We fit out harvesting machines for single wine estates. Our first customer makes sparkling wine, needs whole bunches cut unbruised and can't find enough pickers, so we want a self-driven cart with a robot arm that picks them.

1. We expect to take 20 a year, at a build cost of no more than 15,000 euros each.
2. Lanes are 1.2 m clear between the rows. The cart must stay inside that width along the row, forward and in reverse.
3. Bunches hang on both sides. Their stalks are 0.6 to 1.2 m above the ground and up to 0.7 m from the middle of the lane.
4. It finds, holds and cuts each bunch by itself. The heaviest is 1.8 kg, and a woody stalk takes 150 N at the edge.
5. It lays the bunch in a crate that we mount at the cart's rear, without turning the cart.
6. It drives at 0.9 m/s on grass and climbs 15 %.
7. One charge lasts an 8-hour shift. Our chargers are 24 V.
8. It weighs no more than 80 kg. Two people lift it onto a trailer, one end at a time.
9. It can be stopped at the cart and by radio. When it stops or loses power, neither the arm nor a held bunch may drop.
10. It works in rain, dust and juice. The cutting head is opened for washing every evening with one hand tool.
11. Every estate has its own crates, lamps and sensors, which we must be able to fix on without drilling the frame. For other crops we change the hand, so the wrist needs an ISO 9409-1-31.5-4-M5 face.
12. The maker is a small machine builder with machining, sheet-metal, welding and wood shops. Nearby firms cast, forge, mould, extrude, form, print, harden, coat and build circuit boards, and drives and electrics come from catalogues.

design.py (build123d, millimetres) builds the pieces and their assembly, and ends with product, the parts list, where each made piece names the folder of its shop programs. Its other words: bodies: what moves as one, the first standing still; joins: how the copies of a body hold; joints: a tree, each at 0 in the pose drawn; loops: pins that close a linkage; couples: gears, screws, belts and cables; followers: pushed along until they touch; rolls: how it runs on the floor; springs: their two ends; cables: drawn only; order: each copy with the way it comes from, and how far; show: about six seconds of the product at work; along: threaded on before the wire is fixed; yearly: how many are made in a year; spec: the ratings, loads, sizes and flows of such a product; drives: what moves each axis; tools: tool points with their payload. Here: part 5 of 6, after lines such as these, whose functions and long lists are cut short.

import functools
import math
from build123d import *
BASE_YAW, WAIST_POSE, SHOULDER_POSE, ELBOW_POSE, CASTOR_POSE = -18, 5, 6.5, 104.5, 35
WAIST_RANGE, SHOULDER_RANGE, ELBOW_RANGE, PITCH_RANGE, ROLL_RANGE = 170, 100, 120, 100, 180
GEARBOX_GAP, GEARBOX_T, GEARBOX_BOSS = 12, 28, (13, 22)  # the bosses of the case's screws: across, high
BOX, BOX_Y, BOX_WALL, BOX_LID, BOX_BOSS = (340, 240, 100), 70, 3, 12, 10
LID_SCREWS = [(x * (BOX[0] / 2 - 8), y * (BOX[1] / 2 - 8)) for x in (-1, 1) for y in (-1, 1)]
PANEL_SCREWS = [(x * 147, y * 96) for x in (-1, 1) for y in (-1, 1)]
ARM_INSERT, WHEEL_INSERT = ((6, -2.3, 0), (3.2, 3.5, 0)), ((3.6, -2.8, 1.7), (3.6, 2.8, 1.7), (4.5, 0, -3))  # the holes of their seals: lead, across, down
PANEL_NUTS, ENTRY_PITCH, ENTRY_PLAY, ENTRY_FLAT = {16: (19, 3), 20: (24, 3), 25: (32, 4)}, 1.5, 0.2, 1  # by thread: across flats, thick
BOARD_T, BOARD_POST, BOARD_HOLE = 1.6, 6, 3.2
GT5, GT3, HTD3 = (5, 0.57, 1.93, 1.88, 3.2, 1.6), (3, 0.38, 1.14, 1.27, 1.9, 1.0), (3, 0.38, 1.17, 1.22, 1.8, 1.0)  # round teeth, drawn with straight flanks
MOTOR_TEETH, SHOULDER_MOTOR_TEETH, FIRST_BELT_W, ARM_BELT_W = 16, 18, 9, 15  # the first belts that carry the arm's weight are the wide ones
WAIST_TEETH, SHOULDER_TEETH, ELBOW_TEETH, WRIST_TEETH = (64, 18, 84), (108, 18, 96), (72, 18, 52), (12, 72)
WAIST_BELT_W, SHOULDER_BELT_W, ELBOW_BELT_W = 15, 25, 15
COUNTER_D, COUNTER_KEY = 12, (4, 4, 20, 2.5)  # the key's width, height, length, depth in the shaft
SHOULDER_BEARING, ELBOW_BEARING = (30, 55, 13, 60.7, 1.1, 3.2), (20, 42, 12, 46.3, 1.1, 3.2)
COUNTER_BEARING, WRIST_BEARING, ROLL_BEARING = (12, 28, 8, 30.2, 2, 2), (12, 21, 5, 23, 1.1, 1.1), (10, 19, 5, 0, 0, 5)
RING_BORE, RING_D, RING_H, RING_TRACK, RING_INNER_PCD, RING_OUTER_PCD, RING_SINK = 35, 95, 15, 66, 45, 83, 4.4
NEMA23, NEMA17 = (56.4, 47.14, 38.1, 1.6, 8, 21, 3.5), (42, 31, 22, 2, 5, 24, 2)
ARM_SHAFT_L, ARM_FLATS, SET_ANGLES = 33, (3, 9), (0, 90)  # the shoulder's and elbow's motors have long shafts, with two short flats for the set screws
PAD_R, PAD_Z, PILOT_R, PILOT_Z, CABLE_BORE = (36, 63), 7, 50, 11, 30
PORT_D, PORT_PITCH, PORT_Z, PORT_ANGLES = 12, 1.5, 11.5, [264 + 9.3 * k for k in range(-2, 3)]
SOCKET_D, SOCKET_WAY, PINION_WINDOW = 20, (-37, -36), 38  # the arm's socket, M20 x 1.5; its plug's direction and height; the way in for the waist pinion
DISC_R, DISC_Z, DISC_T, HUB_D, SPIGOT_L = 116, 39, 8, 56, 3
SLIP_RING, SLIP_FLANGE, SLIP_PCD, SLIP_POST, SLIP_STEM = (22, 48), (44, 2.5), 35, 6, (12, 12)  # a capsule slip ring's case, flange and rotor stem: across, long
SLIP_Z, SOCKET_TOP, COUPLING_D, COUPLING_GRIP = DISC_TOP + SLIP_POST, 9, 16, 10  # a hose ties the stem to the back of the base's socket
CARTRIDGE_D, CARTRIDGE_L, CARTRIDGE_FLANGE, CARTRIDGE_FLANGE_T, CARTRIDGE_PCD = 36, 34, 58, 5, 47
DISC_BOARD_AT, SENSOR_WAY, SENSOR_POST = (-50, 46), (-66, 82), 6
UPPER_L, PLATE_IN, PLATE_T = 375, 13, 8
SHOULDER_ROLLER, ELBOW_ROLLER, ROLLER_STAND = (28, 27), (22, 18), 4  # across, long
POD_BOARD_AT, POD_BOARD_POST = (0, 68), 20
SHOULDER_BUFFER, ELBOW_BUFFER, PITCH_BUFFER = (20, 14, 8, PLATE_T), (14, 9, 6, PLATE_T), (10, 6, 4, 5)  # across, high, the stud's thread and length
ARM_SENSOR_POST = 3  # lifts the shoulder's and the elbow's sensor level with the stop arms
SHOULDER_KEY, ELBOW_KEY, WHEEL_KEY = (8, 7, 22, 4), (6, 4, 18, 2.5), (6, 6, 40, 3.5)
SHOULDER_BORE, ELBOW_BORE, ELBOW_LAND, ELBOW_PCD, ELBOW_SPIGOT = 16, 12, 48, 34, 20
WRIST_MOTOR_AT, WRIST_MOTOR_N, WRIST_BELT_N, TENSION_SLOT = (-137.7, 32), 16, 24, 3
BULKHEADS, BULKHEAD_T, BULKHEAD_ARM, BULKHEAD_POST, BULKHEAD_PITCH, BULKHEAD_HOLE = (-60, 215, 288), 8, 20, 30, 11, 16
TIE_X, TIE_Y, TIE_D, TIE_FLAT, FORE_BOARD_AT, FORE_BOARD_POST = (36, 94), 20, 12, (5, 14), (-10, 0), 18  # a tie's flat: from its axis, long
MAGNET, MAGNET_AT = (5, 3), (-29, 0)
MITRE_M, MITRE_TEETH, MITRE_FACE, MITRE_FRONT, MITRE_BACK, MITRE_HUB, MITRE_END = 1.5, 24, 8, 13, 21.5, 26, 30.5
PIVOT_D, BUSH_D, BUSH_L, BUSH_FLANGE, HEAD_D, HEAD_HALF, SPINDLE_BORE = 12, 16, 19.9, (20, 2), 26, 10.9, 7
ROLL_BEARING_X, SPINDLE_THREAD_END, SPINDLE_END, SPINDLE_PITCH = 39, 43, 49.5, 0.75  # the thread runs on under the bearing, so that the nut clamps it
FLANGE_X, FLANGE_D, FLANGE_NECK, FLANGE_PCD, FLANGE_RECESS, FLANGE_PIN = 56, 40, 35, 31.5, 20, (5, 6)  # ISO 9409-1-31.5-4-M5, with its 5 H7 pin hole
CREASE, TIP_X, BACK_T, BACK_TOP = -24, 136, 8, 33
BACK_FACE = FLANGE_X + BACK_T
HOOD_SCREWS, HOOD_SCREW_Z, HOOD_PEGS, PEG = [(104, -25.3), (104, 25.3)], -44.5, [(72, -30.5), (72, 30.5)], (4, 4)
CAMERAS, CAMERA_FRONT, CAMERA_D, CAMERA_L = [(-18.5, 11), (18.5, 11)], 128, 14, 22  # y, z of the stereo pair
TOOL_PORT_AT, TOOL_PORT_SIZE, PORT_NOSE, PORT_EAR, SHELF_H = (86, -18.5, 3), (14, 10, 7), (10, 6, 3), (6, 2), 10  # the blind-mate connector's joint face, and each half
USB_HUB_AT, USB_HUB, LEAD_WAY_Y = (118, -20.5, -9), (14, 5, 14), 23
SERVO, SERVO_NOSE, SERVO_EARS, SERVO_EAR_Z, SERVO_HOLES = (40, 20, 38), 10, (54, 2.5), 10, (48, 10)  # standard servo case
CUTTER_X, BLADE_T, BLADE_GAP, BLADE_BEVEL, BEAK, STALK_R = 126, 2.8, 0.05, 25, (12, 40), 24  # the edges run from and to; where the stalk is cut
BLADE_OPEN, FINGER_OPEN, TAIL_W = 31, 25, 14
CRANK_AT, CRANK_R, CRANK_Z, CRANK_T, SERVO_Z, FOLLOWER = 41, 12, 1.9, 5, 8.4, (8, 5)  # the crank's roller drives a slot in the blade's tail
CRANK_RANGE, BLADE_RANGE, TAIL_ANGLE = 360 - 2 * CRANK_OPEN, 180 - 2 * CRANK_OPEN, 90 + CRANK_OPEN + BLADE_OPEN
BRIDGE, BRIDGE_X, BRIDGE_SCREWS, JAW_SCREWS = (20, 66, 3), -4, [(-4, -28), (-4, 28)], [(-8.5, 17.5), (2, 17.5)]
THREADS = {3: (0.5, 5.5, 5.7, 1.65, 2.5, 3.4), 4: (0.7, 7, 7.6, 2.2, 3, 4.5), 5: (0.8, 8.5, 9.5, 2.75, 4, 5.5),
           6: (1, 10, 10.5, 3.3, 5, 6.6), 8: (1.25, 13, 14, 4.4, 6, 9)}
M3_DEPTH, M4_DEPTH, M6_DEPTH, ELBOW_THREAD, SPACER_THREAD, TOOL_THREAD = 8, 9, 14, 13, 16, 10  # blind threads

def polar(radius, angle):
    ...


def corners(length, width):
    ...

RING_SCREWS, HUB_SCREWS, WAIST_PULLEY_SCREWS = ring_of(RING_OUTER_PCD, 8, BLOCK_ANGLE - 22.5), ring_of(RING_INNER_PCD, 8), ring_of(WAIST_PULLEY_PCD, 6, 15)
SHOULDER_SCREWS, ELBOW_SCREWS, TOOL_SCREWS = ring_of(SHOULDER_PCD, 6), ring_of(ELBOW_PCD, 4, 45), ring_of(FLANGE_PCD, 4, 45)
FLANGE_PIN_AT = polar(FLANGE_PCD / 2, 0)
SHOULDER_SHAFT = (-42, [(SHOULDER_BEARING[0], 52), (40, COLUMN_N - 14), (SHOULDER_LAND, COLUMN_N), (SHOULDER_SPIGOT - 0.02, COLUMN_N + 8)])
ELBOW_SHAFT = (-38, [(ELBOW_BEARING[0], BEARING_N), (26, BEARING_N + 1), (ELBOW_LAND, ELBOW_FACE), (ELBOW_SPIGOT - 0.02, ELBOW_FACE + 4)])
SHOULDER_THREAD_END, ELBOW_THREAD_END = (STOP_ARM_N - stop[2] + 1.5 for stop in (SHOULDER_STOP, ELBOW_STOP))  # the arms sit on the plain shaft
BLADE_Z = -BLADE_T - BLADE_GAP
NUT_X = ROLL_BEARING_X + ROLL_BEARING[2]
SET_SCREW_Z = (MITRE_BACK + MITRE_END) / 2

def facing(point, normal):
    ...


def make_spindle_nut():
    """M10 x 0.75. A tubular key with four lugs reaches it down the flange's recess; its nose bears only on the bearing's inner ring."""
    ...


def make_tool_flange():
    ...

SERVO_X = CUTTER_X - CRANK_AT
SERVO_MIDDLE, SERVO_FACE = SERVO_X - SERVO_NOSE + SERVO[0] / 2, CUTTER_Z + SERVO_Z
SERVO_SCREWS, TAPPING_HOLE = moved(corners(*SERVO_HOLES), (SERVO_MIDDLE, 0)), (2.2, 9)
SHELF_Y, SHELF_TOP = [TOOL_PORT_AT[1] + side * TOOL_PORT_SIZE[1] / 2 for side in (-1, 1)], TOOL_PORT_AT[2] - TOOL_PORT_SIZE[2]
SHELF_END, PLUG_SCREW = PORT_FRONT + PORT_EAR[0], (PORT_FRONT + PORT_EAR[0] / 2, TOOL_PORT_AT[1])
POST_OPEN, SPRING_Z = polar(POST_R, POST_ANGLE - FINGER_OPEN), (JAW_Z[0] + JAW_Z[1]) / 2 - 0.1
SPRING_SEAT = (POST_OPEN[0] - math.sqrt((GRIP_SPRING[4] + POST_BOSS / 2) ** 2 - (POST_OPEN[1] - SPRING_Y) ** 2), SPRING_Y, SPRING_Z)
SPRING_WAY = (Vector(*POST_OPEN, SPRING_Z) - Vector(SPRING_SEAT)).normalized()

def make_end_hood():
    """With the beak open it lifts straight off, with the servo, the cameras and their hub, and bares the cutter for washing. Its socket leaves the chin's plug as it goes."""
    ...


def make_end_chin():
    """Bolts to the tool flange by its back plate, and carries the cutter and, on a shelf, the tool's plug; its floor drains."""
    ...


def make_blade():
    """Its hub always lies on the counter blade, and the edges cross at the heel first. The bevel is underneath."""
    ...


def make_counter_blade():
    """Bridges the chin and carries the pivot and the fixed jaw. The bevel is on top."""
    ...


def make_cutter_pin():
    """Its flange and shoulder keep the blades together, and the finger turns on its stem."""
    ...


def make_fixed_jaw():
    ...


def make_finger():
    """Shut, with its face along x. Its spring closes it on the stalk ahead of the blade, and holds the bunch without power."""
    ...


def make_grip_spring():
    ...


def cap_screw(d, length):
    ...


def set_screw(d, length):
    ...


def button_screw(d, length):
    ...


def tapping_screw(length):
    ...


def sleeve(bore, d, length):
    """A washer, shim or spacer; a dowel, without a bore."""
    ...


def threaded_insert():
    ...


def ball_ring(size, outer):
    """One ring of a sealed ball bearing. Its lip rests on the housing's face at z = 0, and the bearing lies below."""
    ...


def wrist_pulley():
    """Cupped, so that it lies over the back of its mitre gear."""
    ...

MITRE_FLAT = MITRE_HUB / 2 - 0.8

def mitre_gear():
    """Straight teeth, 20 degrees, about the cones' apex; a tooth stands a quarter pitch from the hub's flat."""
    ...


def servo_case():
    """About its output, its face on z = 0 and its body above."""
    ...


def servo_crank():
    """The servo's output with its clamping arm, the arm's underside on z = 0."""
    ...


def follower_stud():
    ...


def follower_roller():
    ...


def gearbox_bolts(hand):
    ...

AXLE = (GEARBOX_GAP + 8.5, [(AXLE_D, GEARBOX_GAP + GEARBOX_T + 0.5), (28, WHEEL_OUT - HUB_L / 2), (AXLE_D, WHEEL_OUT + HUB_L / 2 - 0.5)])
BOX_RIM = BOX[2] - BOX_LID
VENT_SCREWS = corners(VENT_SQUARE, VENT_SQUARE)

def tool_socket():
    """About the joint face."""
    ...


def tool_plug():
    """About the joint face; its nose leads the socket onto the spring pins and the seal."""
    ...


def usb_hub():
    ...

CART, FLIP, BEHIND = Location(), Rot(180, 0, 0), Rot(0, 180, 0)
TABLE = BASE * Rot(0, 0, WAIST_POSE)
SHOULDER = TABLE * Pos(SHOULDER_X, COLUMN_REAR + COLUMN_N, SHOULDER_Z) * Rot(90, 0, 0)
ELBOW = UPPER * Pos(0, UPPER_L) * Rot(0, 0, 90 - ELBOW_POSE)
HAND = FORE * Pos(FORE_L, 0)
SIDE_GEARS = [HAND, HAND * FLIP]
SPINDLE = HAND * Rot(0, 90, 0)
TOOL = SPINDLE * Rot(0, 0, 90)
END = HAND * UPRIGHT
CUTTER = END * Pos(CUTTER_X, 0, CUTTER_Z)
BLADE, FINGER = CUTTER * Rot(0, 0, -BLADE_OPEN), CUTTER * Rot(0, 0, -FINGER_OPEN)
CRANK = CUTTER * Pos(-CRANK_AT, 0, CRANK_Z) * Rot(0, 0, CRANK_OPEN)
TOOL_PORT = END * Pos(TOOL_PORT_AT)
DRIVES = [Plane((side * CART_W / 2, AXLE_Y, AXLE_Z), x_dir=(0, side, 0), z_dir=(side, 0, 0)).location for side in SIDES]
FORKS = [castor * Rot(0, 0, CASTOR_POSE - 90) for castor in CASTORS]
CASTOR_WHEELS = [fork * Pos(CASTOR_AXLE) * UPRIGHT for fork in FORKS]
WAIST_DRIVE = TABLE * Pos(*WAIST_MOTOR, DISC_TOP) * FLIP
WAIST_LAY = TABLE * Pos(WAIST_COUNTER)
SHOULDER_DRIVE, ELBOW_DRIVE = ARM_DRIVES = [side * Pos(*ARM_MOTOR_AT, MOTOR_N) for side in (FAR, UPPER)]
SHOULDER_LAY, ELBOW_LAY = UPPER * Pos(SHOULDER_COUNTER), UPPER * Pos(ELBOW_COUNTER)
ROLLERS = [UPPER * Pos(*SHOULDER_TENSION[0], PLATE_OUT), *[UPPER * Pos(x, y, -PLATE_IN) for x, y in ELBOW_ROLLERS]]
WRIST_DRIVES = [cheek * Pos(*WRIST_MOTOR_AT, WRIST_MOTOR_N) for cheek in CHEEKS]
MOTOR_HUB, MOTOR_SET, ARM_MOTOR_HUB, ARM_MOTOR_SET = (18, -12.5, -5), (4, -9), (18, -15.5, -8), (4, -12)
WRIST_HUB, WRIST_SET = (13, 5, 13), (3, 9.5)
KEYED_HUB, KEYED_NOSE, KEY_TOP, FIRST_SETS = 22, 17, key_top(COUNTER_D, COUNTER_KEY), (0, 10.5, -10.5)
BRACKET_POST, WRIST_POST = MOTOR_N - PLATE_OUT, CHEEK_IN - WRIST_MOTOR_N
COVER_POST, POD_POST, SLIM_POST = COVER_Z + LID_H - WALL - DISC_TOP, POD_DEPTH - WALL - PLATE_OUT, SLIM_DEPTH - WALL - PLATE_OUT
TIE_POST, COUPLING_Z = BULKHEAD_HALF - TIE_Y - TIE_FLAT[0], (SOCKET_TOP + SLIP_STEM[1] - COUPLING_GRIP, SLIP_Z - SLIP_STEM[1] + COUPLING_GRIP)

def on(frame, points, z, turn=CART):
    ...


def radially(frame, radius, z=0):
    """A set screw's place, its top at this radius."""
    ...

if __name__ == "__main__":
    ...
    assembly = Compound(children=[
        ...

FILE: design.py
        *[gear * mitre_gear() for gear in SIDE_GEARS + [TOOL]],  # Mitre gear
        *[gear * Pos(0, 0, WRIST_BELT_N) * wrist_pulley() for gear in SIDE_GEARS],  # Wrist pulley
        *[gear * Pos(*MAGNET_AT, WRIST_BELT_N + (FIRST_BELT_W + 1) / 2 - MAGNET[1]) * sleeve(0, *MAGNET) for gear in SIDE_GEARS],  # Home magnet
        *[radially(gear, MITRE_FLAT + 5, SET_SCREW_Z) * set_screw(4, 5) for gear in SIDE_GEARS + [TOOL]],  # Gear set screw
        TOOL * make_tool_flange(),  # Tool flange-1
        TOOL * Pos(0, 0, ROLL_BEARING_X) * ball_ring(ROLL_BEARING, False),  # Roll inner ring-1
        TOOL * Pos(0, 0, ROLL_BEARING_X) * ball_ring(ROLL_BEARING, True),  # Roll outer ring-1
        SPINDLE * make_spindle_nut(),  # Spindle nut-1

        TOOL * Pos(*FLANGE_PIN_AT, FLANGE_X - FLANGE_PIN[1]) * sleeve(0, FLANGE_PIN[0], 12),  # Flange dowel-1
        END * make_end_chin(),  # End chin-1
        *[place * button_screw(5, 16) for place in on(TOOL, TOOL_SCREWS, BACK_FACE)],  # Chin screw
        END * make_end_hood(),  # End hood-1
        *[place * cap_screw(3, 25) for place in on(END, HOOD_SCREWS, HOOD_SCREW_Z, FLIP)],  # Hood screw
        *[place * threaded_insert() for place in on(CUTTER, BRIDGE_SCREWS + JAW_SCREWS, 0) + on(END, HOOD_SCREWS, CREASE, FLIP)],  # Insert
        *[END * facing((CAMERA_FRONT - CAMERA_L, y, z), (1, 0, 0)) * sleeve(0, CAMERA_D, CAMERA_L) for y, z in CAMERAS],  # Camera
        TOOL_PORT * tool_socket(),  # Tool socket-1
        TOOL_PORT * tool_plug(),  # Tool plug-1
        END * Pos(*PLUG_SCREW, SHELF_TOP + PORT_EAR[1]) * tapping_screw(9.5),  # Plug screw-1
        END * Pos(USB_HUB_AT) * usb_hub(),  # Camera hub-1
        END * Pos(SERVO_X, 0, SERVO_FACE) * servo_case(),  # Blade servo-1
        *[place * tapping_screw(9.5) for place in on(END, SERVO_SCREWS, SERVO_FACE + SERVO_EAR_Z, FLIP)],  # Servo screw
        CRANK * servo_crank(),  # Servo crank-1
        CRANK * Pos(CRANK_R, 0) * follower_stud(),  # Crank stud-1
        CRANK * Pos(CRANK_R, 0) * follower_roller(),  # Crank roller-1
        CUTTER * make_counter_blade(),  # Counter blade-1
        BLADE * Pos(0, 0, BLADE_Z) * make_blade(),  # Blade-1
        CUTTER * make_cutter_pin(),  # Cutter pin-1
        CUTTER * Pos(0, 0, BLADE_T) * sleeve(4.3, 9, 0.8),  # Pin washer-1
        CUTTER * Pos(0, 0, BLADE_T + 0.8) * button_screw(4, 8),  # Pin screw-1
        CUTTER * make_fixed_jaw(),  # Fixed jaw-1
        *[place * button_screw(3, 8) for place in on(CUTTER, BRIDGE_SCREWS + JAW_SCREWS, BLADE_T)],  # Cutter screw
        FINGER * make_finger(),  # Finger-1
        CUTTER * facing(SPRING_SEAT, SPRING_WAY) * make_grip_spring(),  # Grip spring-1
    ])


# ======== Parts list: how many, and what

def made(count, material, finish, *threads):
    return count, {"material": material, "finish": finish, **({"threads": list(threads)} if threads else {})}


def standard(count, code, finish="zinc steel"):
    return count, {"bought": code, "finish": finish}


def bought(count, what, material, finish, grams, *threads):
    return count, {"bought": what, "material": material, "finish": finish, "grams": grams, **({"threads": list(threads)} if threads else {})}


def thread(d, start, end, male=False, pitch=None):
    return {"male": male, "d": d, "pitch": pitch or THREADS[d][0], "from": list(start), "to": list(end)}


def tapped(points, d, z0, z1):
    return [thread(d, (x, y, z0), (x, y, z1)) for x, y in points]


PROFILE_NAMES = {GT5: "5GT", GT3: "3GT", HTD3: "HTD 3M"}


def bought_pulley(count, teeth, profile, belt_w, bore, grams, screw=None, angles=(0,)):
    """Ordered with its hub, bore, keyway and holes as drawn. screw: the set screw's size, its height, and the radius at which its thread ends."""
    what = f"timing pulley {PROFILE_NAMES[profile]}, {teeth} teeth, {belt_w} mm belt, bore {bore}"
    threads = [thread(screw[0], (*polar(KEY_TOP + 0.2 if bore == COUNTER_D else bore / 2, angle), screw[1]), (*polar(screw[2], angle), screw[1])) for angle in angles if screw]
    return bought(count, what, "aluminium 6061", "aluminium", grams, *threads)


def bought_belt(count, profile, width, length, grams):
    return bought(count, f"timing belt {PROFILE_NAMES[profile]}, {width} wide, endless, {length} long, glass cords", "rubber", "black rubber", grams)


def bought_bearing(name, count, what, inner, outer):
    return {f"{name} inner ring": bought(count, what, "bearing steel", "steel", inner), f"{name} outer ring": bought(count, what, "bearing steel", "steel", outer)}


def bought_spacer(count, d, length, across=6):
    return bought(count, f"aluminium round spacer M{d} x {length}, plain, outside {across}", "aluminium", "aluminium", round(0.0016 * across ** 2 * length, 1))


def bought_standoff(count, length):
    return bought(count, f"male-female hexagon standoff M4 x {length} + 7, 7 across flats, aluminium", "aluminium", "aluminium", round(0.115 * length, 1),
                  thread(4, (0, 0, 0), (0, 0, -7), male=True), thread(4, (0, 0, length), (0, 0, length - 8)))


def bought_gland(count, insert):
    return bought(count, f"cable gland M20x1.5, IP68, with sealing ring and a multiple seal for leads of {' + '.join(str(hole[0]) for hole in insert)}", "PA6", "black plastic", 12,
                  thread(20, (0, 0, 0), (0, 0, -9), True, ENTRY_PITCH))


def bought_panel_nut(count, d, grams):
    across, thick = PANEL_NUTS[d]
    return bought(count, f"thin panel nut M{d}x{ENTRY_PITCH}, hexagon {across}, {thick} thick, brass", "brass", "nickel", grams, thread(d, (0, 0, 0), (0, 0, thick), pitch=ENTRY_PITCH))


def bought_key(count, key, form="DIN6885 A"):
    return bought(count, f"parallel key {form} {key[0]} x {key[1]} x {key[2]}, steel C45", "steel C45", "steel", round(0.0073 * key[0] * key[1] * key[2], 1))


STEEL, ALLOY, SHAFT, SHELL = "mild steel S235", "aluminium 6061-T6", "steel C45", "ASA"
CHASSIS_PAINT, WHITE, WHITE_SHELL = "#34383a paint", "#ecebe6 paint", "#ecebe6 plastic"
GEARMOTOR = "wheel gear motor 24 V 200 W, 50:1, with encoder, parking brake and lip seal"
DRIVE_WHEEL, CASTOR = "pneumatic wheel 330 x 100, tractor tread, keyed steel hub 20", "swivel castor, top plate 100 x 85, pneumatic wheel 220 x 65, 75 kg"
WAIST_STEPPER = "stepper motor NEMA 23, 56 x 51, 1.05 N m, 2.8 A, with 24 V spring brake 1.32 N m and encoder"
ARM_STEPPER = "stepper motor NEMA 23, 56 x 82, 2.4 N m, 4 A, shaft 8 x 33, with 24 V spring brake 2 N m and encoder"
WRIST_STEPPER = "stepper motor NEMA 17, 42 x 48, 0.55 N m, 2 A, with 24 V spring brake 0.62 N m and encoder"
RING = "sealed crossed roller bearing with fixing holes, 35 x 95 x 15"
STATION, BELT_ROLLER = "emergency stop station 68 x 68, 40 mm head, 2 NC, IP65", "belt roller {} x {} on sealed ball bearings, stud tapped M6"
BLADE_SERVO = "servo 40 x 20 x 38, 24 V 1.5 A, CAN, IP67, steel gears, two ball bearings, 1.1 N m rated and 3.4 N m stalled, with a clamping arm"
CAM_FOLLOWER, SEAL_STRIP = "miniature cam follower 8 x 5, stainless, stud M4", "EPDM sealing strip, T-section 8 x 3.3, cut to length"
BOX_THREADS = tapped(PANEL_SCREWS, 4, BOX_BOSS, BOX_BOSS - 7.5) + tapped(LID_SCREWS, 4, BOX_RIM, BOX_RIM - 10)
CAPSULE, BLIND_MATE = "capsule slip ring 22 x 48 with flange, gold contacts, 2 x 12 A, 3 x 5 A and USB 2.0, with leads", "blind-mate spring-pin {}, 8 poles, 30 V 2 A, USB 2.0, IP67"

PARTS = {
    "Side rail": made(2, STEEL, CHASSIS_PAINT),
    "Drop tube": made(2, STEEL, CHASSIS_PAINT),
    "Cross tube": made(3, STEEL, CHASSIS_PAINT),
    "Rail doubler": made(6, STEEL, CHASSIS_PAINT),
    "Cross member": made(1, STEEL, CHASSIS_PAINT),
    "Rear bar": made(1, STEEL, CHASSIS_PAINT),
    "Crush sleeve": made(10, STEEL, CHASSIS_PAINT),
    "Outrigger": made(2, ALLOY, WHITE),
    "Deck": made(1, "plywood", "#c49a6c plywood"),
    "Post": made(4, "aluminium 6063-T6", "aluminium"),
    "Cross rail": made(4, "aluminium 6063-T6", "aluminium"),
    "Long rail": made(4, "aluminium 6063-T6", "aluminium"),
    "Top plate": made(1, "phenolic laminate", "black plastic"),

    "Battery tray": made(1, "aluminium 5052-H32", "aluminium"),
    "Battery pad": made(1, "foam", "black foam"),
    "Control panel": made(1, "aluminium 5052-H32", "aluminium"),
    "Motion board": made(1, "FR4", "green plastic"),
    "Joint board": made(3, "FR4", "green plastic"),
    "Base": made(1, ALLOY, WHITE),
    "Base flange": made(1, "aluminium 5052-H32", WHITE),
    "Waist hub": made(1, ALLOY, "aluminium"),
    "Stop block": made(1, "structural steel S355", "zinc steel"),
    "Turntable": made(1, ALLOY, "aluminium"),
    "Waist cartridge": made(1, ALLOY, "aluminium"),
    "Waist countershaft": made(1, SHAFT, "blackened steel"),
    "Turntable cover": made(1, SHELL, WHITE_SHELL),
    "Column": made(1, ALLOY, WHITE),
    "Column cover": made(1, "aluminium 5052-H32", WHITE),
    "Shoulder shaft": made(1, SHAFT, "blackened steel", thread(SHOULDER_BEARING[0], (0, 0, SHOULDER_SHAFT[0]), (0, 0, SHOULDER_THREAD_END), True, 1.5)),
    "Shoulder sleeve": made(1, ALLOY, "aluminium"),
    "Shoulder stop arm": made(1, "structural steel S355", "zinc steel"),
    "Near arm plate": made(1, ALLOY, "aluminium"),
    "Far arm plate": made(1, ALLOY, "aluminium"),
    "Plate spacer": made(5, ALLOY, "aluminium"),
    "Shoulder countershaft": made(1, SHAFT, "blackened steel"),
    "Elbow countershaft": made(1, SHAFT, "blackened steel"),
    "Motor bracket": made(2, ALLOY, "aluminium"),
    "Motor yoke": made(2, ALLOY, "aluminium"),
    "Right arm shell": made(1, SHELL, WHITE_SHELL),
    "Left arm shell": made(1, SHELL, WHITE_SHELL),
    "Far arm shell": made(1, SHELL, WHITE_SHELL),
    "Elbow shaft": made(1, SHAFT, "blackened steel", thread(ELBOW_BEARING[0], (0, 0, ELBOW_SHAFT[0]), (0, 0, ELBOW_THREAD_END), True, 1)),
    "Elbow stop arm": made(1, "structural steel S355", "zinc steel"),
    "Forearm plate": made(2, ALLOY, "aluminium"),
    "Forearm tie": made(4, ALLOY, "aluminium"),
    "Bulkhead": made(3, ALLOY, "aluminium"),
    "Upper forearm shell": made(1, SHELL, WHITE_SHELL),
    "Lower forearm shell": made(1, SHELL, WHITE_SHELL),
    "Cross shaft": made(1, "stainless steel 303", "steel"),
    "Pitch stop arm": made(1, "structural steel S355", "zinc steel"),
    "Gear guard": made(1, "PA12", WHITE_SHELL),
    "Roll spindle": made(1, "stainless steel 303", "steel", thread(ROLL_BEARING[0], (0, 0, SPINDLE_END), (0, 0, SPINDLE_THREAD_END), True, SPINDLE_PITCH)),
    "Spindle nut": made(1, "phosphor bronze", "bronze", thread(ROLL_BEARING[0], (0, 0, NUT_X), (0, 0, SPINDLE_END), pitch=SPINDLE_PITCH)),
    "Tool flange": made(1, ALLOY, "aluminium"),
    "End hood": made(1, "PA12", "#e4e8f0 plastic"),
    "End chin": made(1, "PA12", "#e4e8f0 plastic"),
    "Blade": made(1, "stainless steel 420", "steel"),
    "Counter blade": made(1, "stainless steel 420", "steel"),
    "Cutter pin": made(1, "phosphor bronze", "bronze"),
    "Fixed jaw": made(1, "PA12", "black plastic"),
    "Finger": made(1, "PA12", "black plastic"),
    "Grip spring": made(1, "stainless steel 304", "steel"),

    "Right gearbox": bought(1, GEARMOTOR, "aluminium", "aluminium", 1150, *tapped(gearbox_bolts(1), 8, 0, 18)),
    "Left gearbox": bought(1, GEARMOTOR, "aluminium", "aluminium", 1150, *tapped(gearbox_bolts(-1), 8, 0, 18)),
    "Wheel motor": bought(2, GEARMOTOR, "steel", "black paint", 1500),
    "Wheel brake cap": bought(2, GEARMOTOR, "aluminium", "aluminium", 250),
    "Axle": bought(2, GEARMOTOR, "steel", "steel", 320, *tapped([(0, 0)], 8, AXLE[1][-1][1], AXLE[1][-1][1] - 22)),
    "Drive rim": bought(2, DRIVE_WHEEL, "steel", "#2b2d30 paint", 850),
    "Drive tyre": bought(2, DRIVE_WHEEL, "rubber", "black rubber", 1400),
    "Castor plate": bought(2, CASTOR, "steel", "zinc steel", 330),
    "Castor fork": bought(2, CASTOR, "steel", "zinc steel", 620),
    "Castor rim": bought(2, CASTOR, "steel", "zinc steel", 380),
    "Castor tyre": bought(2, CASTOR, "rubber", "black rubber", 480),
    "Battery": bought(1, "LiFePO4 battery 24 V 40 Ah, IP65, with protection board and thermistor", "ABS", "black plastic", 8200),
    "Control box": bought(1, "enclosure base 340 x 240, polycarbonate, with holes for its entries and vents", "PC", "grey plastic", 672, *BOX_THREADS),
    "Box lid": bought(1, "enclosure lid 340 x 240 with gasket, polycarbonate", "PC", "grey plastic", 335),
    "Isolator": bought(1, "battery isolator switch 24 V 100 A, M25 with a flat and a gasket", "PA6", "red plastic", 70, thread(25, (0, 0, 0), (0, 0, -12), True, ENTRY_PITCH)),
    "Charge inlet": bought(1, "charging socket, 2 poles, 24 V 15 A, with screw cap, IP67, M20 with a flat and a gasket", "PA6", "black plastic", 22, thread(20, (0, 0, 0), (0, 0, -10), True, ENTRY_PITCH)),
    "Base socket": bought(1, "hybrid panel socket M23, 16 A power, brake, CAN and USB contacts, keyed, IP67, M20", "zinc", "nickel", 40,
                          thread(SOCKET_D, (0, 0, 0), (0, 0, SOCKET_TOP), True, 1.5), thread(23, (0, 0, -22), (0, 0, -8), True, 1)),
    "Base plug": bought(1, "hybrid angled plug M23, 16 A power, brake, CAN and USB contacts, keyed, IP67", "zinc", "nickel", 95, thread(23, (0, 0, -12), (0, 0, -22), pitch=1)),
    "Slip ring": bought(1, CAPSULE, "PA6", "black plastic", 28),
    "Slip ring rotor": bought(1, CAPSULE, "PA6", "black plastic", 14),
    "Rotor coupling": bought(1, "silicone hose 11.5 x 16, cut to length", "silicone rubber", "white plastic", 4.5),
    "Tool socket": bought(1, BLIND_MATE.format("socket with leads"), "PBT", "black plastic", 2),
    "Tool plug": bought(1, BLIND_MATE.format("plug with crimp contacts and face seal"), "PBT", "black plastic", 2.5),
    "Camera hub": bought(1, "USB 2.0 hub, two ports, 5 V, potted, 14 x 14 x 5, with leads", "PBT", "black plastic", 2),
    "Filter fan": bought(1, "filter fan 24 V 2 W, 25 m3/h, with rain hood and gasket, IP55", "ABS", "grey plastic", 120, *tapped(VENT_SCREWS, 4, 0, M4_DEPTH)),
    "Outlet filter": bought(1, "outlet filter with rain hood and gasket, IP55", "ABS", "grey plastic", 48, *tapped(VENT_SCREWS, 4, 0, M4_DEPTH)),
    "Wheel driver": bought(1, "two-channel motor driver 24 V, 2 x 25 A, with encoder terminals and two brake outputs on a supply input of their own", "aluminium", "black paint", 150),
    "Vision computer": bought(1, "fanless vision computer 12 V 15 W, with radio link", "aluminium", "aluminium", 330),
    "Contactor": bought(1, "safety contactor 24 V 50 A, two monitored channels, with start input and mirror contact", "PA6", "grey plastic", 210),
    "Radio stop": bought(1, "wireless emergency stop: receiver 24 V with two safety contacts, and hand transmitter", "ABS", "yellow plastic", 70),
    "Converter": bought(1, "DC converter 24 V to 12 V 3 A", "aluminium", "aluminium", 45),
    "Main fuse": bought(1, "fuse holder with 40 A fuse", "PA6", "black plastic", 35),
    "Branch fuses": bought(1, "five-way fuse holder with 5 A, 5 A, 10 A, 15 A and 25 A fuses", "PA6", "black plastic", 62),
    "Return bar": bought(1, "busbar 24 V 60 A, six terminals", "PA6", "black plastic", 35),
    "Arm terminals": bought(1, "terminal block, five poles, 24 V 20 A", "PA6", "grey plastic", 24),
    "Brake relay": bought(1, "safety relay 24 V, two channels, force-guided contacts 6 A", "PA6", "yellow plastic", 50),
    "Brake chopper": bought(1, "brake chopper for a 24 V rail, 20 A, switching at 30.5 V", "aluminium", "black paint", 40),
    "Braking resistor": bought(1, "aluminium-clad braking resistor 2.2 ohm, 50 W, 500 J in a pulse", "aluminium", "aluminium", 45),
    "Stop station": bought(1, STATION, "ABS", "yellow plastic", 125),
    "Stop button": bought(1, STATION, "PA6", "red plastic", 14),
    "Home sensor": bought(3, "inductive proximity sensor 8 x 23, 24 V, 3 mm, NPN", "PBT", "orange plastic", 4),
    "Wrist sensor": bought(2, "Hall switch 8 x 23, 24 V, NPN", "PBT", "black plastic", 4),
    "Home magnet": standard(2, "MAGNET 5x3", "nickel"),
    "Camera": bought(2, "colour camera head of a stereo pair, 14 x 22, 90 degrees, USB 5 V, IP67", "aluminium", "black paint", 8),
    "Blade servo": bought(1, BLADE_SERVO, "aluminium", "black paint", 85),
    "Servo crank": bought(1, BLADE_SERVO, "aluminium", "aluminium", 5, *tapped([(CRANK_R, 0)], 4, 0, CRANK_T)),
    "Crank stud": bought(1, CAM_FOLLOWER, "stainless steel", "steel", 1.1, thread(4, (0, 0, CRANK_T), (0, 0, 0), male=True)),
    "Crank roller": bought(1, CAM_FOLLOWER, "stainless steel", "steel", 1.2),
    "Waist motor": bought(1, WAIST_STEPPER, "steel", "black paint", 460),
    "Waist rotor": bought(1, WAIST_STEPPER, "steel", "steel", 190),
    "Waist brake": bought(1, WAIST_STEPPER, "steel", "zinc steel", 210),
    "Waist encoder": bought(1, WAIST_STEPPER, "PC", "black plastic", 12),
    "Arm motor": bought(2, ARM_STEPPER, "steel", "black paint", 790),
    "Arm rotor": bought(2, ARM_STEPPER, "steel", "steel", 365),
    "Arm brake": bought(2, ARM_STEPPER, "steel", "zinc steel", 300),
    "Arm encoder": bought(2, ARM_STEPPER, "PC", "black plastic", 12),
    "Wrist motor": bought(2, WRIST_STEPPER, "steel", "black paint", 270, *tapped(corners(NEMA17[1], NEMA17[1]), 3, 0, -4.5)),
    "Wrist rotor": bought(2, WRIST_STEPPER, "steel", "steel", 100),
    "Wrist brake": bought(2, WRIST_STEPPER, "steel", "zinc steel", 160),
    "Wrist encoder": bought(2, WRIST_STEPPER, "PC", "black plastic", 12),

    "Waist inner ring": bought(1, RING, "bearing steel", "steel", 249, *tapped(HUB_SCREWS, 4, RING_H, 0)),
    "Waist outer ring": bought(1, RING, "bearing steel", "steel", 371),
    **bought_bearing("Shoulder", 2, "sealed ball bearing 30 x 55 x 13 with snap ring, 6006-2RS NR", 40, 80),
    **bought_bearing("Elbow", 2, "sealed ball bearing 20 x 42 x 12 with snap ring, 6004-2RS NR", 23, 47),
    **bought_bearing("Countershaft", 6, "sealed flanged ball bearing 12 x 28 x 8, F6001-2RS", 7, 16),
    **bought_bearing("Yoke", 2, "sealed flanged ball bearing 8 x 16 x 5, F688-2RS", 1.4, 3),
    **bought_bearing("Wrist", 2, "sealed flanged ball bearing 12 x 21 x 5, F6801-2RS", 2.3, 4.6),
    **bought_bearing("Roll", 1, "sealed ball bearing 10 x 19 x 5, 6800-2RS", 1.8, 3.6),
    "Gear bush": bought(3, "sintered bronze flanged bush 12 x 16 x 20, oiled", "sintered bronze", "bronze", 13),
    "Mitre gear": bought(3, "mitre gear module 1.5, 24 teeth, bore 16, stainless steel", "stainless steel 303", "steel", 61),
    "Waist motor pulley": bought_pulley(1, MOTOR_TEETH, GT3, FIRST_BELT_W, NEMA23[4], 7, (*MOTOR_SET, MOTOR_HUB[0] / 2)),
    "Shoulder motor pulley": bought_pulley(1, SHOULDER_MOTOR_TEETH, GT3, ARM_BELT_W, NEMA23[4], 11, (*ARM_MOTOR_SET, ARM_MOTOR_HUB[0] / 2), SET_ANGLES),
    "Elbow motor pulley": bought_pulley(1, MOTOR_TEETH, GT3, ARM_BELT_W, NEMA23[4], 9, (*ARM_MOTOR_SET, ARM_MOTOR_HUB[0] / 2), SET_ANGLES),
    "Waist first pulley": bought_pulley(1, WAIST_TEETH[0], GT3, FIRST_BELT_W, COUNTER_D, 45, (4, FIRST_SETS[0], 28)),
    "Shoulder first pulley": bought_pulley(1, SHOULDER_TEETH[0], GT3, ARM_BELT_W, COUNTER_D, 150, (4, FIRST_SETS[1], KEYED_HUB / 2)),
    "Elbow first pulley": bought_pulley(1, ELBOW_TEETH[0], GT3, ARM_BELT_W, COUNTER_D, 80, (4, FIRST_SETS[2], KEYED_HUB / 2)),
    "Waist pinion": bought_pulley(1, WAIST_TEETH[1], GT5, WAIST_BELT_W, COUNTER_D, 17),
    "Shoulder pinion": bought_pulley(1, SHOULDER_TEETH[1], GT5, SHOULDER_BELT_W, COUNTER_D, 31, (4, 0, 13)),
    "Elbow pinion": bought_pulley(1, ELBOW_TEETH[1], GT5, ELBOW_BELT_W, COUNTER_D, 27, (4, 0, 13)),
    "Wrist pinion": bought_pulley(2, WRIST_TEETH[0], HTD3, FIRST_BELT_W, NEMA17[4], 4, (*WRIST_SET, WRIST_HUB[0] / 2)),
    "Waist pulley": bought_pulley(1, WAIST_TEETH[2], GT5, WAIST_BELT_W, 2 * PILOT_R, 230),
    "Shoulder pulley": bought_pulley(1, SHOULDER_TEETH[2], GT5, SHOULDER_BELT_W, SHOULDER_BEARING[0], 385),
    "Elbow pulley": bought_pulley(1, ELBOW_TEETH[2], GT5, ELBOW_BELT_W, ELBOW_BEARING[0], 125),
    "Wrist pulley": bought_pulley(2, WRIST_TEETH[1], HTD3, FIRST_BELT_W, MITRE_HUB, 58, (4, SET_SCREW_Z - WRIST_BELT_N, 32)),
    "Waist first belt": bought_belt(1, GT3, FIRST_BELT_W, 252, 5),
    "Shoulder first belt": bought_belt(1, GT3, ARM_BELT_W, 357, 13),
    "Elbow first belt": bought_belt(1, GT3, ARM_BELT_W, 270, 10),
    "Waist belt": bought_belt(1, GT5, WAIST_BELT_W, 460, 25),
    "Shoulder belt": bought_belt(1, GT5, SHOULDER_BELT_W, 525, 48),
    "Elbow belt": bought_belt(1, GT5, ELBOW_BELT_W, 1200, 66),
    "Wrist belt": bought_belt(2, HTD3, FIRST_BELT_W, 1155, 23),
    "Shoulder roller stud": bought(1, BELT_ROLLER.format(*SHOULDER_ROLLER), "steel", "steel", 21, *tapped([(0, 0)], 6, 0, M6_DEPTH)),
    "Shoulder roller": bought(1, BELT_ROLLER.format(*SHOULDER_ROLLER), "aluminium", "aluminium", 45),
    "Elbow roller stud": bought(2, BELT_ROLLER.format(*ELBOW_ROLLER), "steel", "steel", 15, *tapped([(0, 0)], 6, 0, M6_DEPTH)),
    "Elbow roller": bought(2, BELT_ROLLER.format(*ELBOW_ROLLER), "aluminium", "aluminium", 20),
    "Shoulder seal": bought(1, "V-ring seal for a 62 mm shaft", "rubber NBR", "black rubber", 5),
    "Elbow seal": bought(1, "V-ring seal for a 48 mm shaft", "rubber NBR", "black rubber", 3),
    **{f"{name} buffer": bought(2, f"urethane stop buffer {across} x {high} on a steel core and foot, stud M{d}", "rubber", "black rubber", grams, thread(d, (0, 0, 0), (0, 0, -length), male=True))
       for name, (across, high, d, length), grams in (("Shoulder", SHOULDER_BUFFER, 15), ("Elbow", ELBOW_BUFFER, 5), ("Pitch", PITCH_BUFFER, 2))},
    "Stop bush": bought(1, "rubber-metal bush 10 x 24 x 30, steel sleeves inside and out", "steel", "zinc steel", 40),
    "Column seal": bought(1, "EPDM edge sealing strip, L-section 5.5 x 3.2, cut to length", "rubber EPDM", "#ecebe6 plastic", 4),
    **{f"{name} seal": bought(1, SEAL_STRIP, "rubber EPDM", "#c8c8c4 plastic", grams) for name, grams in (("Rim", 19), ("Pod", 3), ("Link", 4), ("Head", 0.6))},

    "Tube plug": bought(4, "tube end plug for tube 50 x 25 x 1-2.5", "polyethylene", "black plastic", 6),
    "Port plug": bought(5, "taper screw plug DIN906 M12x1.5, steel, hexagon socket 6", STEEL, "blackened steel", 7, thread(PORT_D, (0, 0, 0), (0, 0, -10), True, PORT_PITCH)),
    "Cable gland": standard(3, "GLAND M16", "black plastic"),
    "Arm gland": bought_gland(1, ARM_INSERT),
    "Wheel gland": bought_gland(2, WHEEL_INSERT),
    "Gland nut": bought_panel_nut(3, 16, 3.3),
    "Entry nut": bought_panel_nut(4, 20, 5.3),
    "Isolator nut": bought_panel_nut(1, 25, 14),
    "Slot nut": bought(12, "T-slot nut for profile, slot 8, M6, steel", "mild steel", "zinc steel", 13.8, thread(6, (0, 0, 1.2), (0, 0, -6.4))),
    "Shoulder nut": bought(1, "slotted nut KM6, M30 x 1.5", "steel", "steel", 44, thread(30, (0, 0, 0), (0, 0, 7), pitch=1.5)),
    "Elbow nut": bought(1, "slotted nut KM4, M20 x 1", "steel", "steel", 21, thread(20, (0, 0, 0), (0, 0, 6), pitch=1)),
    "Shoulder shim": bought(1, "shim ring 30 x 37 x 1, steel", "steel", "steel", 3),
    "Elbow shim": bought(1, "shim ring 20 x 26 x 1, steel", "steel", "steel", 1.7),
    "Elbow shim pack": bought(1, "shim rings 20 x 26, steel, stacked to the gap measured between pulley and bearing", "steel", "steel", 1.7),
    "Pinion shim pack": bought(1, "shim rings 12 x 17, steel, stacked to the gap measured between pinion and bearing", "steel", "steel", 0.9),
    "End washer": bought(2, "large or penny washer M4, 16 x 1.2, zinc steel", "steel", "zinc steel", 1.8),
    "Wheel washer": bought(2, "large washer 8.4 x 30 x 2, steel", "steel", "zinc steel", 10),
    "Wheel key": bought_key(2, WHEEL_KEY),
    "Shoulder key": bought_key(1, SHOULDER_KEY),
    "Elbow key": bought_key(1, ELBOW_KEY, "low form, DIN 6885-3,"),
    "Pulley key": bought_key(5, COUNTER_KEY),
    "Cover standoff": bought_standoff(3, COVER_POST),
    "Pod standoff": bought_standoff(2, POD_POST),
    "Link standoff": bought_standoff(2, SLIM_POST),
    "Tie standoff": bought_standoff(4, TIE_POST),
    **{name: bought(count, f"bonding standoff M4 x {length}, base 18", "aluminium", "aluminium", round(1 + 0.13 * length, 1), thread(4, (0, 0, 0), (0, 0, 8)))
       for name, count, length in (("Pod post", 2, POD_POST), ("Link post", 4, SLIM_POST))},
    **{f"{name} liner": bought(count, f"PVC cable liner tube for a bore of {d}, cut to length", "PVC", "white plastic", grams)
       for name, count, d, grams in (("Shoulder", 1, SHOULDER_BORE, 6), ("Elbow", 1, ELBOW_BORE, 3), ("Bulkhead", 3, BULKHEAD_HOLE, 0.5), ("Spindle", 1, SPINDLE_BORE, 0.5))},
    "Board spacer": bought_spacer(8, 3, BOARD_POST),
    "Pod board spacer": bought_spacer(4, 3, POD_BOARD_POST),
    "Forearm board spacer": bought_spacer(4, 3, FORE_BOARD_POST),
    "Wrist motor spacer": bought_spacer(8, 3, WRIST_POST),
    "Bracket spacer": bought_spacer(6, 5, BRACKET_POST, 10),
    "Waist sensor spacer": bought_spacer(1, 3, SENSOR_POST),
    "Arm sensor spacer": bought_spacer(2, 3, ARM_SENSOR_POST),
    "Slip ring spacer": bought_spacer(4, 3, SLIP_POST),
    "Stop pin": standard(1, "ISO2338 10x45", "steel"),
    "Deck screw": bought(4, "round head wood screw 4 x 16, stainless", "stainless steel", "steel", 1.8, thread(4, (0, 0, 0), (0, 0, -16), True, -1.8)),
    "Chassis screw": standard(10, "ISO4762 M8x40"),
    "Wheel screw": standard(2, "ISO4762 M8x20"),
    "Castor bolt": standard(8, "ISO4017 M8x25"),
    "Rail screw": standard(16, "ISO7380 M8x20"),
    "Frame screw": standard(4, "ISO4762 M6x30"),
    "Top screw": standard(8, "ISO10642 M6x20", "blackened steel"),
    "Station screw": standard(2, "ISO7380 M6x10"),
    "Tray bolt": standard(4, "ISO10642 M6x30"),
    "Tray nut": standard(4, "ISO7040 M6"),
    "Lid screw": standard(4, "ISO4762 M4x20"),
    "Panel screw": standard(4, "ISO4762 M4x10"),
    "Vent screw": standard(8, "ISO4762 M4x10"),
    "Module screw": standard(24, "ISO4762 M3x6"),
    "Board screw": standard(8, "ISO4762 M3x12"),
    "Forearm board screw": standard(4, "ISO4762 M3x25"),
    "Pod board screw": standard(4, "ISO4762 M3x30"),
    "Sensor screw": standard(2, "ISO7380 M3x12"),
    "Arm sensor screw": standard(2, "ISO7380 M3x16"),
    "Waist sensor screw": standard(1, "ISO7380 M3x20"),
    "Base washer": standard(6, "ISO7089 M8"),
    "Base screw": standard(6, "ISO4762 M8x25"),
    "Flange screw": standard(3, "ISO10642 M4x12"),
    "Ring screw": standard(12, "ISO4762 M4x16"),
    "Stop block screw": standard(2, "ISO4762 M4x30"),
    "Hub screw": standard(8, "ISO4762 M4x35"),
    "Slip ring screw": standard(4, "ISO4762 M3x16"),
    "Turntable screw": standard(4, "ISO4762 M4x12"),
    "Cartridge washer": standard(2, "ISO7089 M5"),
    "Cartridge screw": standard(2, "ISO4762 M5x14"),
    "End screw": standard(2, "ISO7380 M4x8"),
    "Shell screw": standard(17, "ISO7380 M4x8", WHITE),
    "Post screw": standard(6, "ISO4762 M4x14"),
    "Column dowel": standard(1, "ISO2338 6x16", "steel"),
    "Diamond pin": bought(1, "diamond locating pin 6 x 16, shank p6, head g6, hardened steel", "steel", "steel", 2.9),
    "Column screw": standard(4, "ISO4762 M6x20"),
    "Column cover screw": standard(4, "ISO7380 M3x8", "blackened steel"),
    "Shoulder screw": standard(6, "ISO4762 M6x25"),
    "Plate washer": standard(10, "ISO7089 M5"),
    "Plate screw": standard(10, "ISO7380 M5x16"),
    "Pulley set screw": standard(5, "ISO4026 M4x4", "blackened steel"),
    "Gear set screw": standard(3, "ISO4026 M4x5", "blackened steel"),
    "Motor set screw": standard(5, "ISO4026 M4x5", "blackened steel"),
    "Wrist set screw": standard(2, "ISO4026 M3x3", "blackened steel"),
    "Motor screw": standard(8, "ISO4762 M5x10"),
    "Bracket washer": standard(6, "ISO7089 M5"),
    "Bracket screw": standard(6, "ISO7380 M5x40"),
    "Yoke screw": standard(4, "ISO4762 M4x25"),
    "Roller washer": standard(3, "ISO7089 M6"),
    "Roller bolt": standard(3, "ISO4017 M6x20"),
    "Tie screw": standard(8, "ISO7380 M5x16"),
    "Elbow screw": standard(4, "ISO10642 M5x16"),
    "Bulkhead screw": standard(12, "ISO7380 M4x12"),
    "Wrist motor screw": standard(8, "ISO4762 M3x25"),
    "Guard screw": standard(2, "ISO7380 M3x8", "steel"),
    "Flange dowel": standard(1, "ISO2338 5x12", "steel"),
    "Chin screw": standard(4, "ISO7380 M5x16", "steel"),
    "Hood screw": standard(2, "ISO4762 M3x25", "steel"),
    "Insert": standard(6, "INSERT M3x4", "brass"),
    "Servo screw": standard(4, "TAPPING 2.9x9.5", "steel"),
    "Plug screw": standard(1, "TAPPING 2.9x9.5", "steel"),
    "Pin washer": standard(1, "ISO7089 M4", "steel"),
    "Pin screw": standard(1, "ISO7380 M4x8", "steel"),
    "Cutter screw": standard(4, "ISO7380 M3x8", "steel"),
}


def each(*names):
    """Copies by name: "Post" is all four, "Post-2" one, "Post-2..4" a run of them."""
    found = []
    for name in names:
        piece, _, numbers = name.partition("-")
        first, _, last = numbers.partition("..")
        found += [f"{piece}-{k}" for k in (range(int(first), int(last or first) + 1) if numbers else range(1, PARTS[piece][0] + 1))]
    return found


def point(frame, *xyz):
    return [round(v, 2) for v in (frame * Pos(*xyz or (0, 0, 0))).position]


def way(frame, direction):
    return [round(v, 5) for v in (frame * Pos(direction)).position - frame.position]


X, Y, Z, BACK_X, BACK_Y, BACK_Z = (1, 0, 0), (0, 1, 0), (0, 0, 1), (-1, 0, 0), (0, -1, 0), (0, 0, -1)

# ======== What moves

BODIES = {
    "cart": each("Side rail"),
    **{f"{side} wheel": each(f"Axle-{k}", f"Wheel key-{k}", f"Drive rim-{k}", f"Drive tyre-{k}", f"Wheel washer-{k}", f"Wheel screw-{k}") for k, side in ((1, "right"), (2, "left"))},
    **{f"{side} fork": each(f"Castor fork-{k}") for k, side in ((1, "right"), (2, "left"))},
    **{f"{side} castor": each(f"Castor rim-{k}", f"Castor tyre-{k}") for k, side in ((1, "right"), (2, "left"))},
    "turntable": each("Waist inner ring", "Waist hub", "Shoulder liner", "Turntable", "Hub screw", "Stop bush", "Stop pin", "Waist cartridge", "Cartridge washer", "Cartridge screw",
                      "Turntable screw", "Countershaft outer ring-1..2", "Waist motor", "Waist brake", "Waist encoder", "Waist first belt", "Waist belt", "Cover standoff", "Turntable cover",
                      "Column seal", "Shell screw-1..3", "Joint board-1", "Board spacer-5..8", "Board screw-5..8", "Home sensor-1", "Waist sensor spacer", "Waist sensor screw", "Column",
                      "Column dowel", "Diamond pin", "Column screw", "Column cover", "Column cover screw", "Shoulder shaft", "Shoulder screw", "Shoulder key", "Shoulder pulley", "Shoulder seal", "Shoulder sleeve",
                      "Shoulder inner ring", "Shoulder shim", "Shoulder stop arm", "Shoulder nut", "Slip ring", "Slip ring spacer", "Slip ring screw"),
    "upper arm": each("Near arm plate", "Far arm plate", "Plate spacer", "Plate washer", "Plate screw", "Shoulder buffer", "Elbow buffer", "Shoulder outer ring", "Elbow outer ring",
                      "Countershaft outer ring-3..6", "Arm motor", "Arm brake", "Arm encoder", "Motor bracket", "Motor screw", "Bracket spacer", "Bracket washer", "Bracket screw", "Shoulder first belt",
                      "Elbow first belt", "Shoulder belt", "Elbow belt", "Shoulder roller stud", "Elbow roller stud", "Roller washer", "Roller bolt", "Pod post", "Link post", "Post screw", "Pod standoff",
                      "Link standoff", "Right arm shell", "Left arm shell", "Far arm shell", "Rim seal", "Pod seal", "Link seal", "Head seal", "Shell screw-4..7", "Joint board-2", "Pod board spacer",
                      "Pod board screw", "Home sensor-2..3", "Arm sensor spacer", "Arm sensor screw", "Motor yoke", "Yoke outer ring", "Yoke screw"),
    "forearm": each("Elbow shaft", "Elbow liner", "Bulkhead liner", "Elbow key", "Elbow pulley", "Elbow shim pack", "Elbow seal", "Elbow inner ring", "Elbow shim", "Elbow stop arm", "Elbow nut",
                    "Forearm plate", "Elbow screw", "Bulkhead", "Bulkhead screw", "Wrist motor", "Wrist brake", "Wrist encoder", "Wrist motor spacer", "Wrist motor screw", "Wrist belt", "Wrist outer ring",
                    "Pitch buffer", "Upper forearm shell", "Lower forearm shell", "Shell screw-8..17", "Joint board-3", "Forearm board spacer", "Forearm board screw", "Wrist sensor", "Sensor screw",
                    "Forearm tie", "Tie screw", "Tie standoff"),
    "hand": each("Cross shaft", "Roll spindle", "Spindle liner", "Wrist inner ring", "Roll inner ring", "Spindle nut", "Gear guard", "Guard screw", "Pitch stop arm", "End washer-2", "End screw-2"),
    "tool": each("Gear bush-3", "Mitre gear-3", "Gear set screw-3", "Tool flange", "Roll outer ring", "Flange dowel", "End chin", "Chin screw", "End hood", "Hood screw", "Insert", "Camera",
                 "Camera hub", "Tool socket", "Tool plug", "Plug screw", "Blade servo", "Servo screw", "Counter blade", "Cutter pin", "Pin washer", "Pin screw", "Fixed jaw", "Cutter screw", "Grip spring"),
    "crank": each("Servo crank", "Crank stud"),
    "crank roller": each("Crank roller"),
    "blade": each("Blade"),
    "finger": each("Finger"),
    **{f"{joint.lower()} countershaft": each(f"{joint} countershaft", f"{joint} first pulley", f"{joint} pinion", f"Countershaft inner ring-{2 * k - 1}..{2 * k}", f"Pulley set screw-{k}", *more)
       for k, (joint, *more) in enumerate((("Waist", "Pulley key-1", "End washer-1", "End screw-1"), ("Shoulder", "Pulley key-2..3", "Pulley set screw-4"), ("Elbow", "Pulley key-4..5", "Pulley set screw-5", "Pinion shim pack")), 1)},
    "waist rotor": each("Waist rotor", "Waist motor pulley", "Motor set screw-1"),
    **{f"{joint.lower()} rotor": each(f"Arm rotor-{k}", f"{joint} motor pulley", f"Motor set screw-{2 * k}..{2 * k + 1}", f"Yoke inner ring-{k}") for k, joint in ((1, "Shoulder"), (2, "Elbow"))},
    **{f"{side} rotor": each(f"Wrist rotor-{k}", f"Wrist pinion-{k}", f"Wrist set screw-{k}") for k, side in ((1, "outer"), (2, "inner"))},
    **{f"{side} gear": each(f"Gear bush-{k}", f"Mitre gear-{k}", f"Wrist pulley-{k}", f"Home magnet-{k}", f"Gear set screw-{k}") for k, side in ((1, "outer"), (2, "inner"))},
    "shoulder roller": each("Shoulder roller"),
    "elbow roller": each("Elbow roller-1"),
    "second elbow roller": each("Elbow roller-2"),
}


def hinge(name, body, moves, frame, direction, swing=None, pose=0):
    return {"name": name, "type": "hinge", "on": body, "moves": moves, "at": point(frame), "axis": way(frame, direction), **({"range": [-swing - pose, swing - pose]} if swing else {})}


JOINTS = [
    hinge("waist", "cart", "turntable", TABLE * Pos(0, 0, PAD_Z + RING_H / 2), Z, WAIST_RANGE, WAIST_POSE),
    hinge("shoulder", "turntable", "upper arm", SHOULDER, BACK_Z, SHOULDER_RANGE, SHOULDER_POSE),
    hinge("elbow", "upper arm", "forearm", ELBOW, BACK_Z, ELBOW_RANGE, ELBOW_POSE),
    hinge("wrist pitch", "forearm", "hand", HAND, BACK_Z, PITCH_RANGE),
    hinge("wrist roll", "hand", "tool", TOOL * Pos(0, 0, MITRE_BACK), Z, ROLL_RANGE),
    {**hinge("cutter", "tool", "crank", CRANK * Pos(0, 0, SERVO_Z - CRANK_Z), Z), "range": [0, round(CRANK_RANGE)]},
    hinge("crank roller", "crank", "crank roller", CRANK * Pos(CRANK_R, 0, -FOLLOWER[1] / 2), Z),
    {**hinge("blade", "tool", "blade", CUTTER * Pos(0, 0, -BLADE_T / 2), Z), "range": [0, round(BLADE_RANGE, 2)]},
    {**hinge("finger", "tool", "finger", CUTTER * Pos(0, 0, SPRING_Z), Z), "range": [0, FINGER_OPEN]},
    hinge("waist countershaft", "turntable", "waist countershaft", WAIST_LAY * Pos(0, 0, DISC_Z + CARTRIDGE_L / 2), BACK_Z),
    hinge("waist rotor", "turntable", "waist rotor", WAIST_DRIVE, Z),
    hinge("shoulder countershaft", "upper arm", "shoulder countershaft", SHOULDER_LAY, Z),
    hinge("shoulder rotor", "upper arm", "shoulder rotor", SHOULDER_DRIVE, BACK_Z),
    hinge("elbow countershaft", "upper arm", "elbow countershaft", ELBOW_LAY, BACK_Z),
    hinge("elbow rotor", "upper arm", "elbow rotor", ELBOW_DRIVE, BACK_Z),
    hinge("shoulder roller", "upper arm", "shoulder roller", ROLLERS[0] * Pos(0, 0, PLATE_IN), Z),
    *[hinge(name, "upper arm", name, roller * Pos(0, 0, PLATE_IN), BACK_Z) for name, roller in zip(("elbow roller", "second elbow roller"), ROLLERS[1:])],
    *[joint for side, gear, drive, direction in zip(("outer", "inner"), SIDE_GEARS, WRIST_DRIVES, (BACK_Z, Z)) for joint in (
        hinge(f"{side} gear", "hand", f"{side} gear", gear * Pos(0, 0, MITRE_BACK), direction),
        hinge(f"{side} rotor", "forearm", f"{side} rotor", drive, direction))],
    *[joint for side, drive, fork, wheel, direction in zip(("right", "left"), DRIVES, FORKS, CASTOR_WHEELS, (Z, BACK_Z)) for joint in (
        hinge(f"{side} wheel", "cart", f"{side} wheel", drive * Pos(0, 0, GEARBOX_GAP + GEARBOX_T), direction),
        hinge(f"{side} swivel", "cart", f"{side} fork", fork * Pos(0, 0, -15), Z),
        hinge(f"{side} castor", f"{side} fork", f"{side} castor", wheel, Z))],
]

COUPLES = [
    *[couple for joint in ("Waist", "Shoulder", "Elbow") for name in [joint.lower()] for couple in (
        {"follows": f"{name} countershaft", "drive": name, "between": each(f"{joint} pinion", f"{joint} pulley"), "belt": f"{joint} belt-1", "planet": joint != "Elbow"},
        {"follows": f"{name} rotor", "drive": f"{name} countershaft", "between": each(f"{joint} motor pulley", f"{joint} first pulley"), "belt": f"{joint} first belt-1"})],
    {"follows": "shoulder roller", "drive": "shoulder countershaft", "between": each("Shoulder roller", "Shoulder pinion"), "belt": "Shoulder belt-1", "crossed": True},
    *[{"follows": name, "drive": "elbow", "between": each(f"Elbow roller-{k}", "Elbow pulley"), "belt": "Elbow belt-1"} for k, name in ((1, "elbow roller"), (2, "second elbow roller"))],
    {"follows": "outer gear", "drive": "wrist roll", "ratio": 1, "between": each("Mitre gear-1", "Mitre gear-3")},
    {"follows": "inner gear", "drive": "wrist roll", "ratio": -1, "between": each("Mitre gear-2", "Mitre gear-3")},
    *[{"follows": f"{side} rotor", "drive": f"{side} gear", "between": each(f"Wrist pinion-{k}", f"Wrist pulley-{k}"), "belt": f"Wrist belt-{k}"} for k, side in ((1, "outer"), (2, "inner"))],
]

# Shaft nuts, set screws, buffers, the wheels' screws and all screws on the arm are fitted with thread locker, and the port plugs with sealant; these are not listed
JOINS = [
    *[[f"Rail doubler-{3 * side - 3 + k}", tube, "weld"] for k in (1, 2, 3) for side in (1, 2) for tube in (f"Side rail-{side}", f"Cross tube-{k}")],
    *[[f"Drop tube-{side}", other, "weld"] for side in (1, 2) for other in (f"Side rail-{side}", "Cross member-1")],
    *[["Rear bar-1", rail, "weld"] for rail in each("Side rail")],
    *[[f"Crush sleeve-{5 * side - 5 + k}", f"{'Drop tube' if k < 3 else 'Side rail'}-{side}", "weld"] for side in (1, 2) for k in range(1, 6)],
    *[[plug, tube, "press"] for plug, tube in zip(each("Tube plug"), each("Side rail", "Drop tube"))],
    *[[tube, bore, "glue"] for tube, bore in zip(each("Shoulder liner", "Elbow liner", "Bulkhead liner", "Spindle liner"), each("Shoulder shaft", "Elbow shaft", "Bulkhead", "Roll spindle"))],
    *[["Rotor coupling-1", stem, "press"] for stem in each("Base socket", "Slip ring rotor")],
    *[[post, f"{side} arm shell-1", "glue"] for side, posts in (("Right", ("Pod post-1", "Link post-1..2")), ("Left", ("Pod post-2", "Link post-3..4"))) for post in each(*posts)],
    *[[seal, "Left arm shell-1", "glue"] for seal in each("Pod seal", "Link seal", "Head seal")],
    ["Rim seal-1", "Far arm shell-1", "glue"], ["Column seal-1", "Turntable cover-1", "glue"],
    *[[ring, seat, "press"] for ring, seat in zip(each("Countershaft outer ring", "Shoulder outer ring", "Elbow outer ring", "Wrist outer ring", "Roll outer ring"),
                                                  2 * each("Waist cartridge") + 4 * each("Near arm plate", "Far arm plate") + each("Forearm plate", "Tool flange"))],
    *[[ring, shaft, "press"] for k, shaft in enumerate(each("Waist countershaft", "Shoulder countershaft", "Elbow countershaft"), 1)
      for ring in each(f"Countershaft inner ring-{2 * k - 1}..{2 * k}")],
    *[[ring, seat, "press"] for ring, seat in zip(each("Yoke outer ring", "Yoke inner ring"), each("Motor yoke", "Arm rotor"))],
    *[[ring, "Cross shaft-1", "press"] for ring in each("Wrist inner ring")],
    *[[bush, gear, "press"] for bush, gear in zip(each("Gear bush"), each("Mitre gear"))],
    ["Shoulder seal-1", "Shoulder shaft-1", "press"], ["Elbow seal-1", "Elbow shaft-1", "press"], ["Cross shaft-1", "Roll spindle-1", "press"],
    ["Stop bush-1", "Turntable-1", "press"], ["Stop pin-1", "Stop bush-1", "press"], ["Flange dowel-1", "Tool flange-1", "press"], ["Diamond pin-1", "Turntable-1", "press"],
    *[[insert, piece, "press"] for insert, piece in zip(each("Insert"), each("End chin", "End chin", "Fixed jaw", "Fixed jaw", "End hood", "End hood"))],
    *[[magnet, wheel, "glue"] for magnet, wheel in zip(each("Home magnet"), each("Wrist pulley"))],
    *[[part, "End hood-1", "glue"] for part in each("Camera", "Camera hub", "Tool socket")], ["Battery pad-1", "Deck-1", "glue"],
]


# ======== Order of assembly

def put(frame, direction, travel, *names):
    return {"put": [copy for name in names for copy in ([name] if name[0] == "@" else each(name))], "from": way(frame, direction), "travel": travel}


def put_by(frame, moves, *names):
    return {"put": each(*names), "path": [way(frame, move) for move in moves]}


def first(*names):
    return {"put": each(*names)}


def looped(name):
    return {"put": each(name), "in_place": "wound"}


def group(name, frame, direction, travel, *steps):
    """Built aside, then fitted."""
    return [{"group": name, "steps": list(steps)}, put(frame, direction, travel, "@" + name)]


def bearing(name, k):
    return f"{name} inner ring-{k}", f"{name} outer ring-{k}"


def rail_group(rail, frame, screw, nuts):
    return group(rail.lower(), CART, Z, 45, first(rail), *[put(frame, end, 120, f"Slot nut-{nut}") for nut, end in nuts],
                 put(frame, Z, 22, f"Rail screw-{screw}"), put(frame, BACK_Z, 22, f"Rail screw-{screw + 1}"))
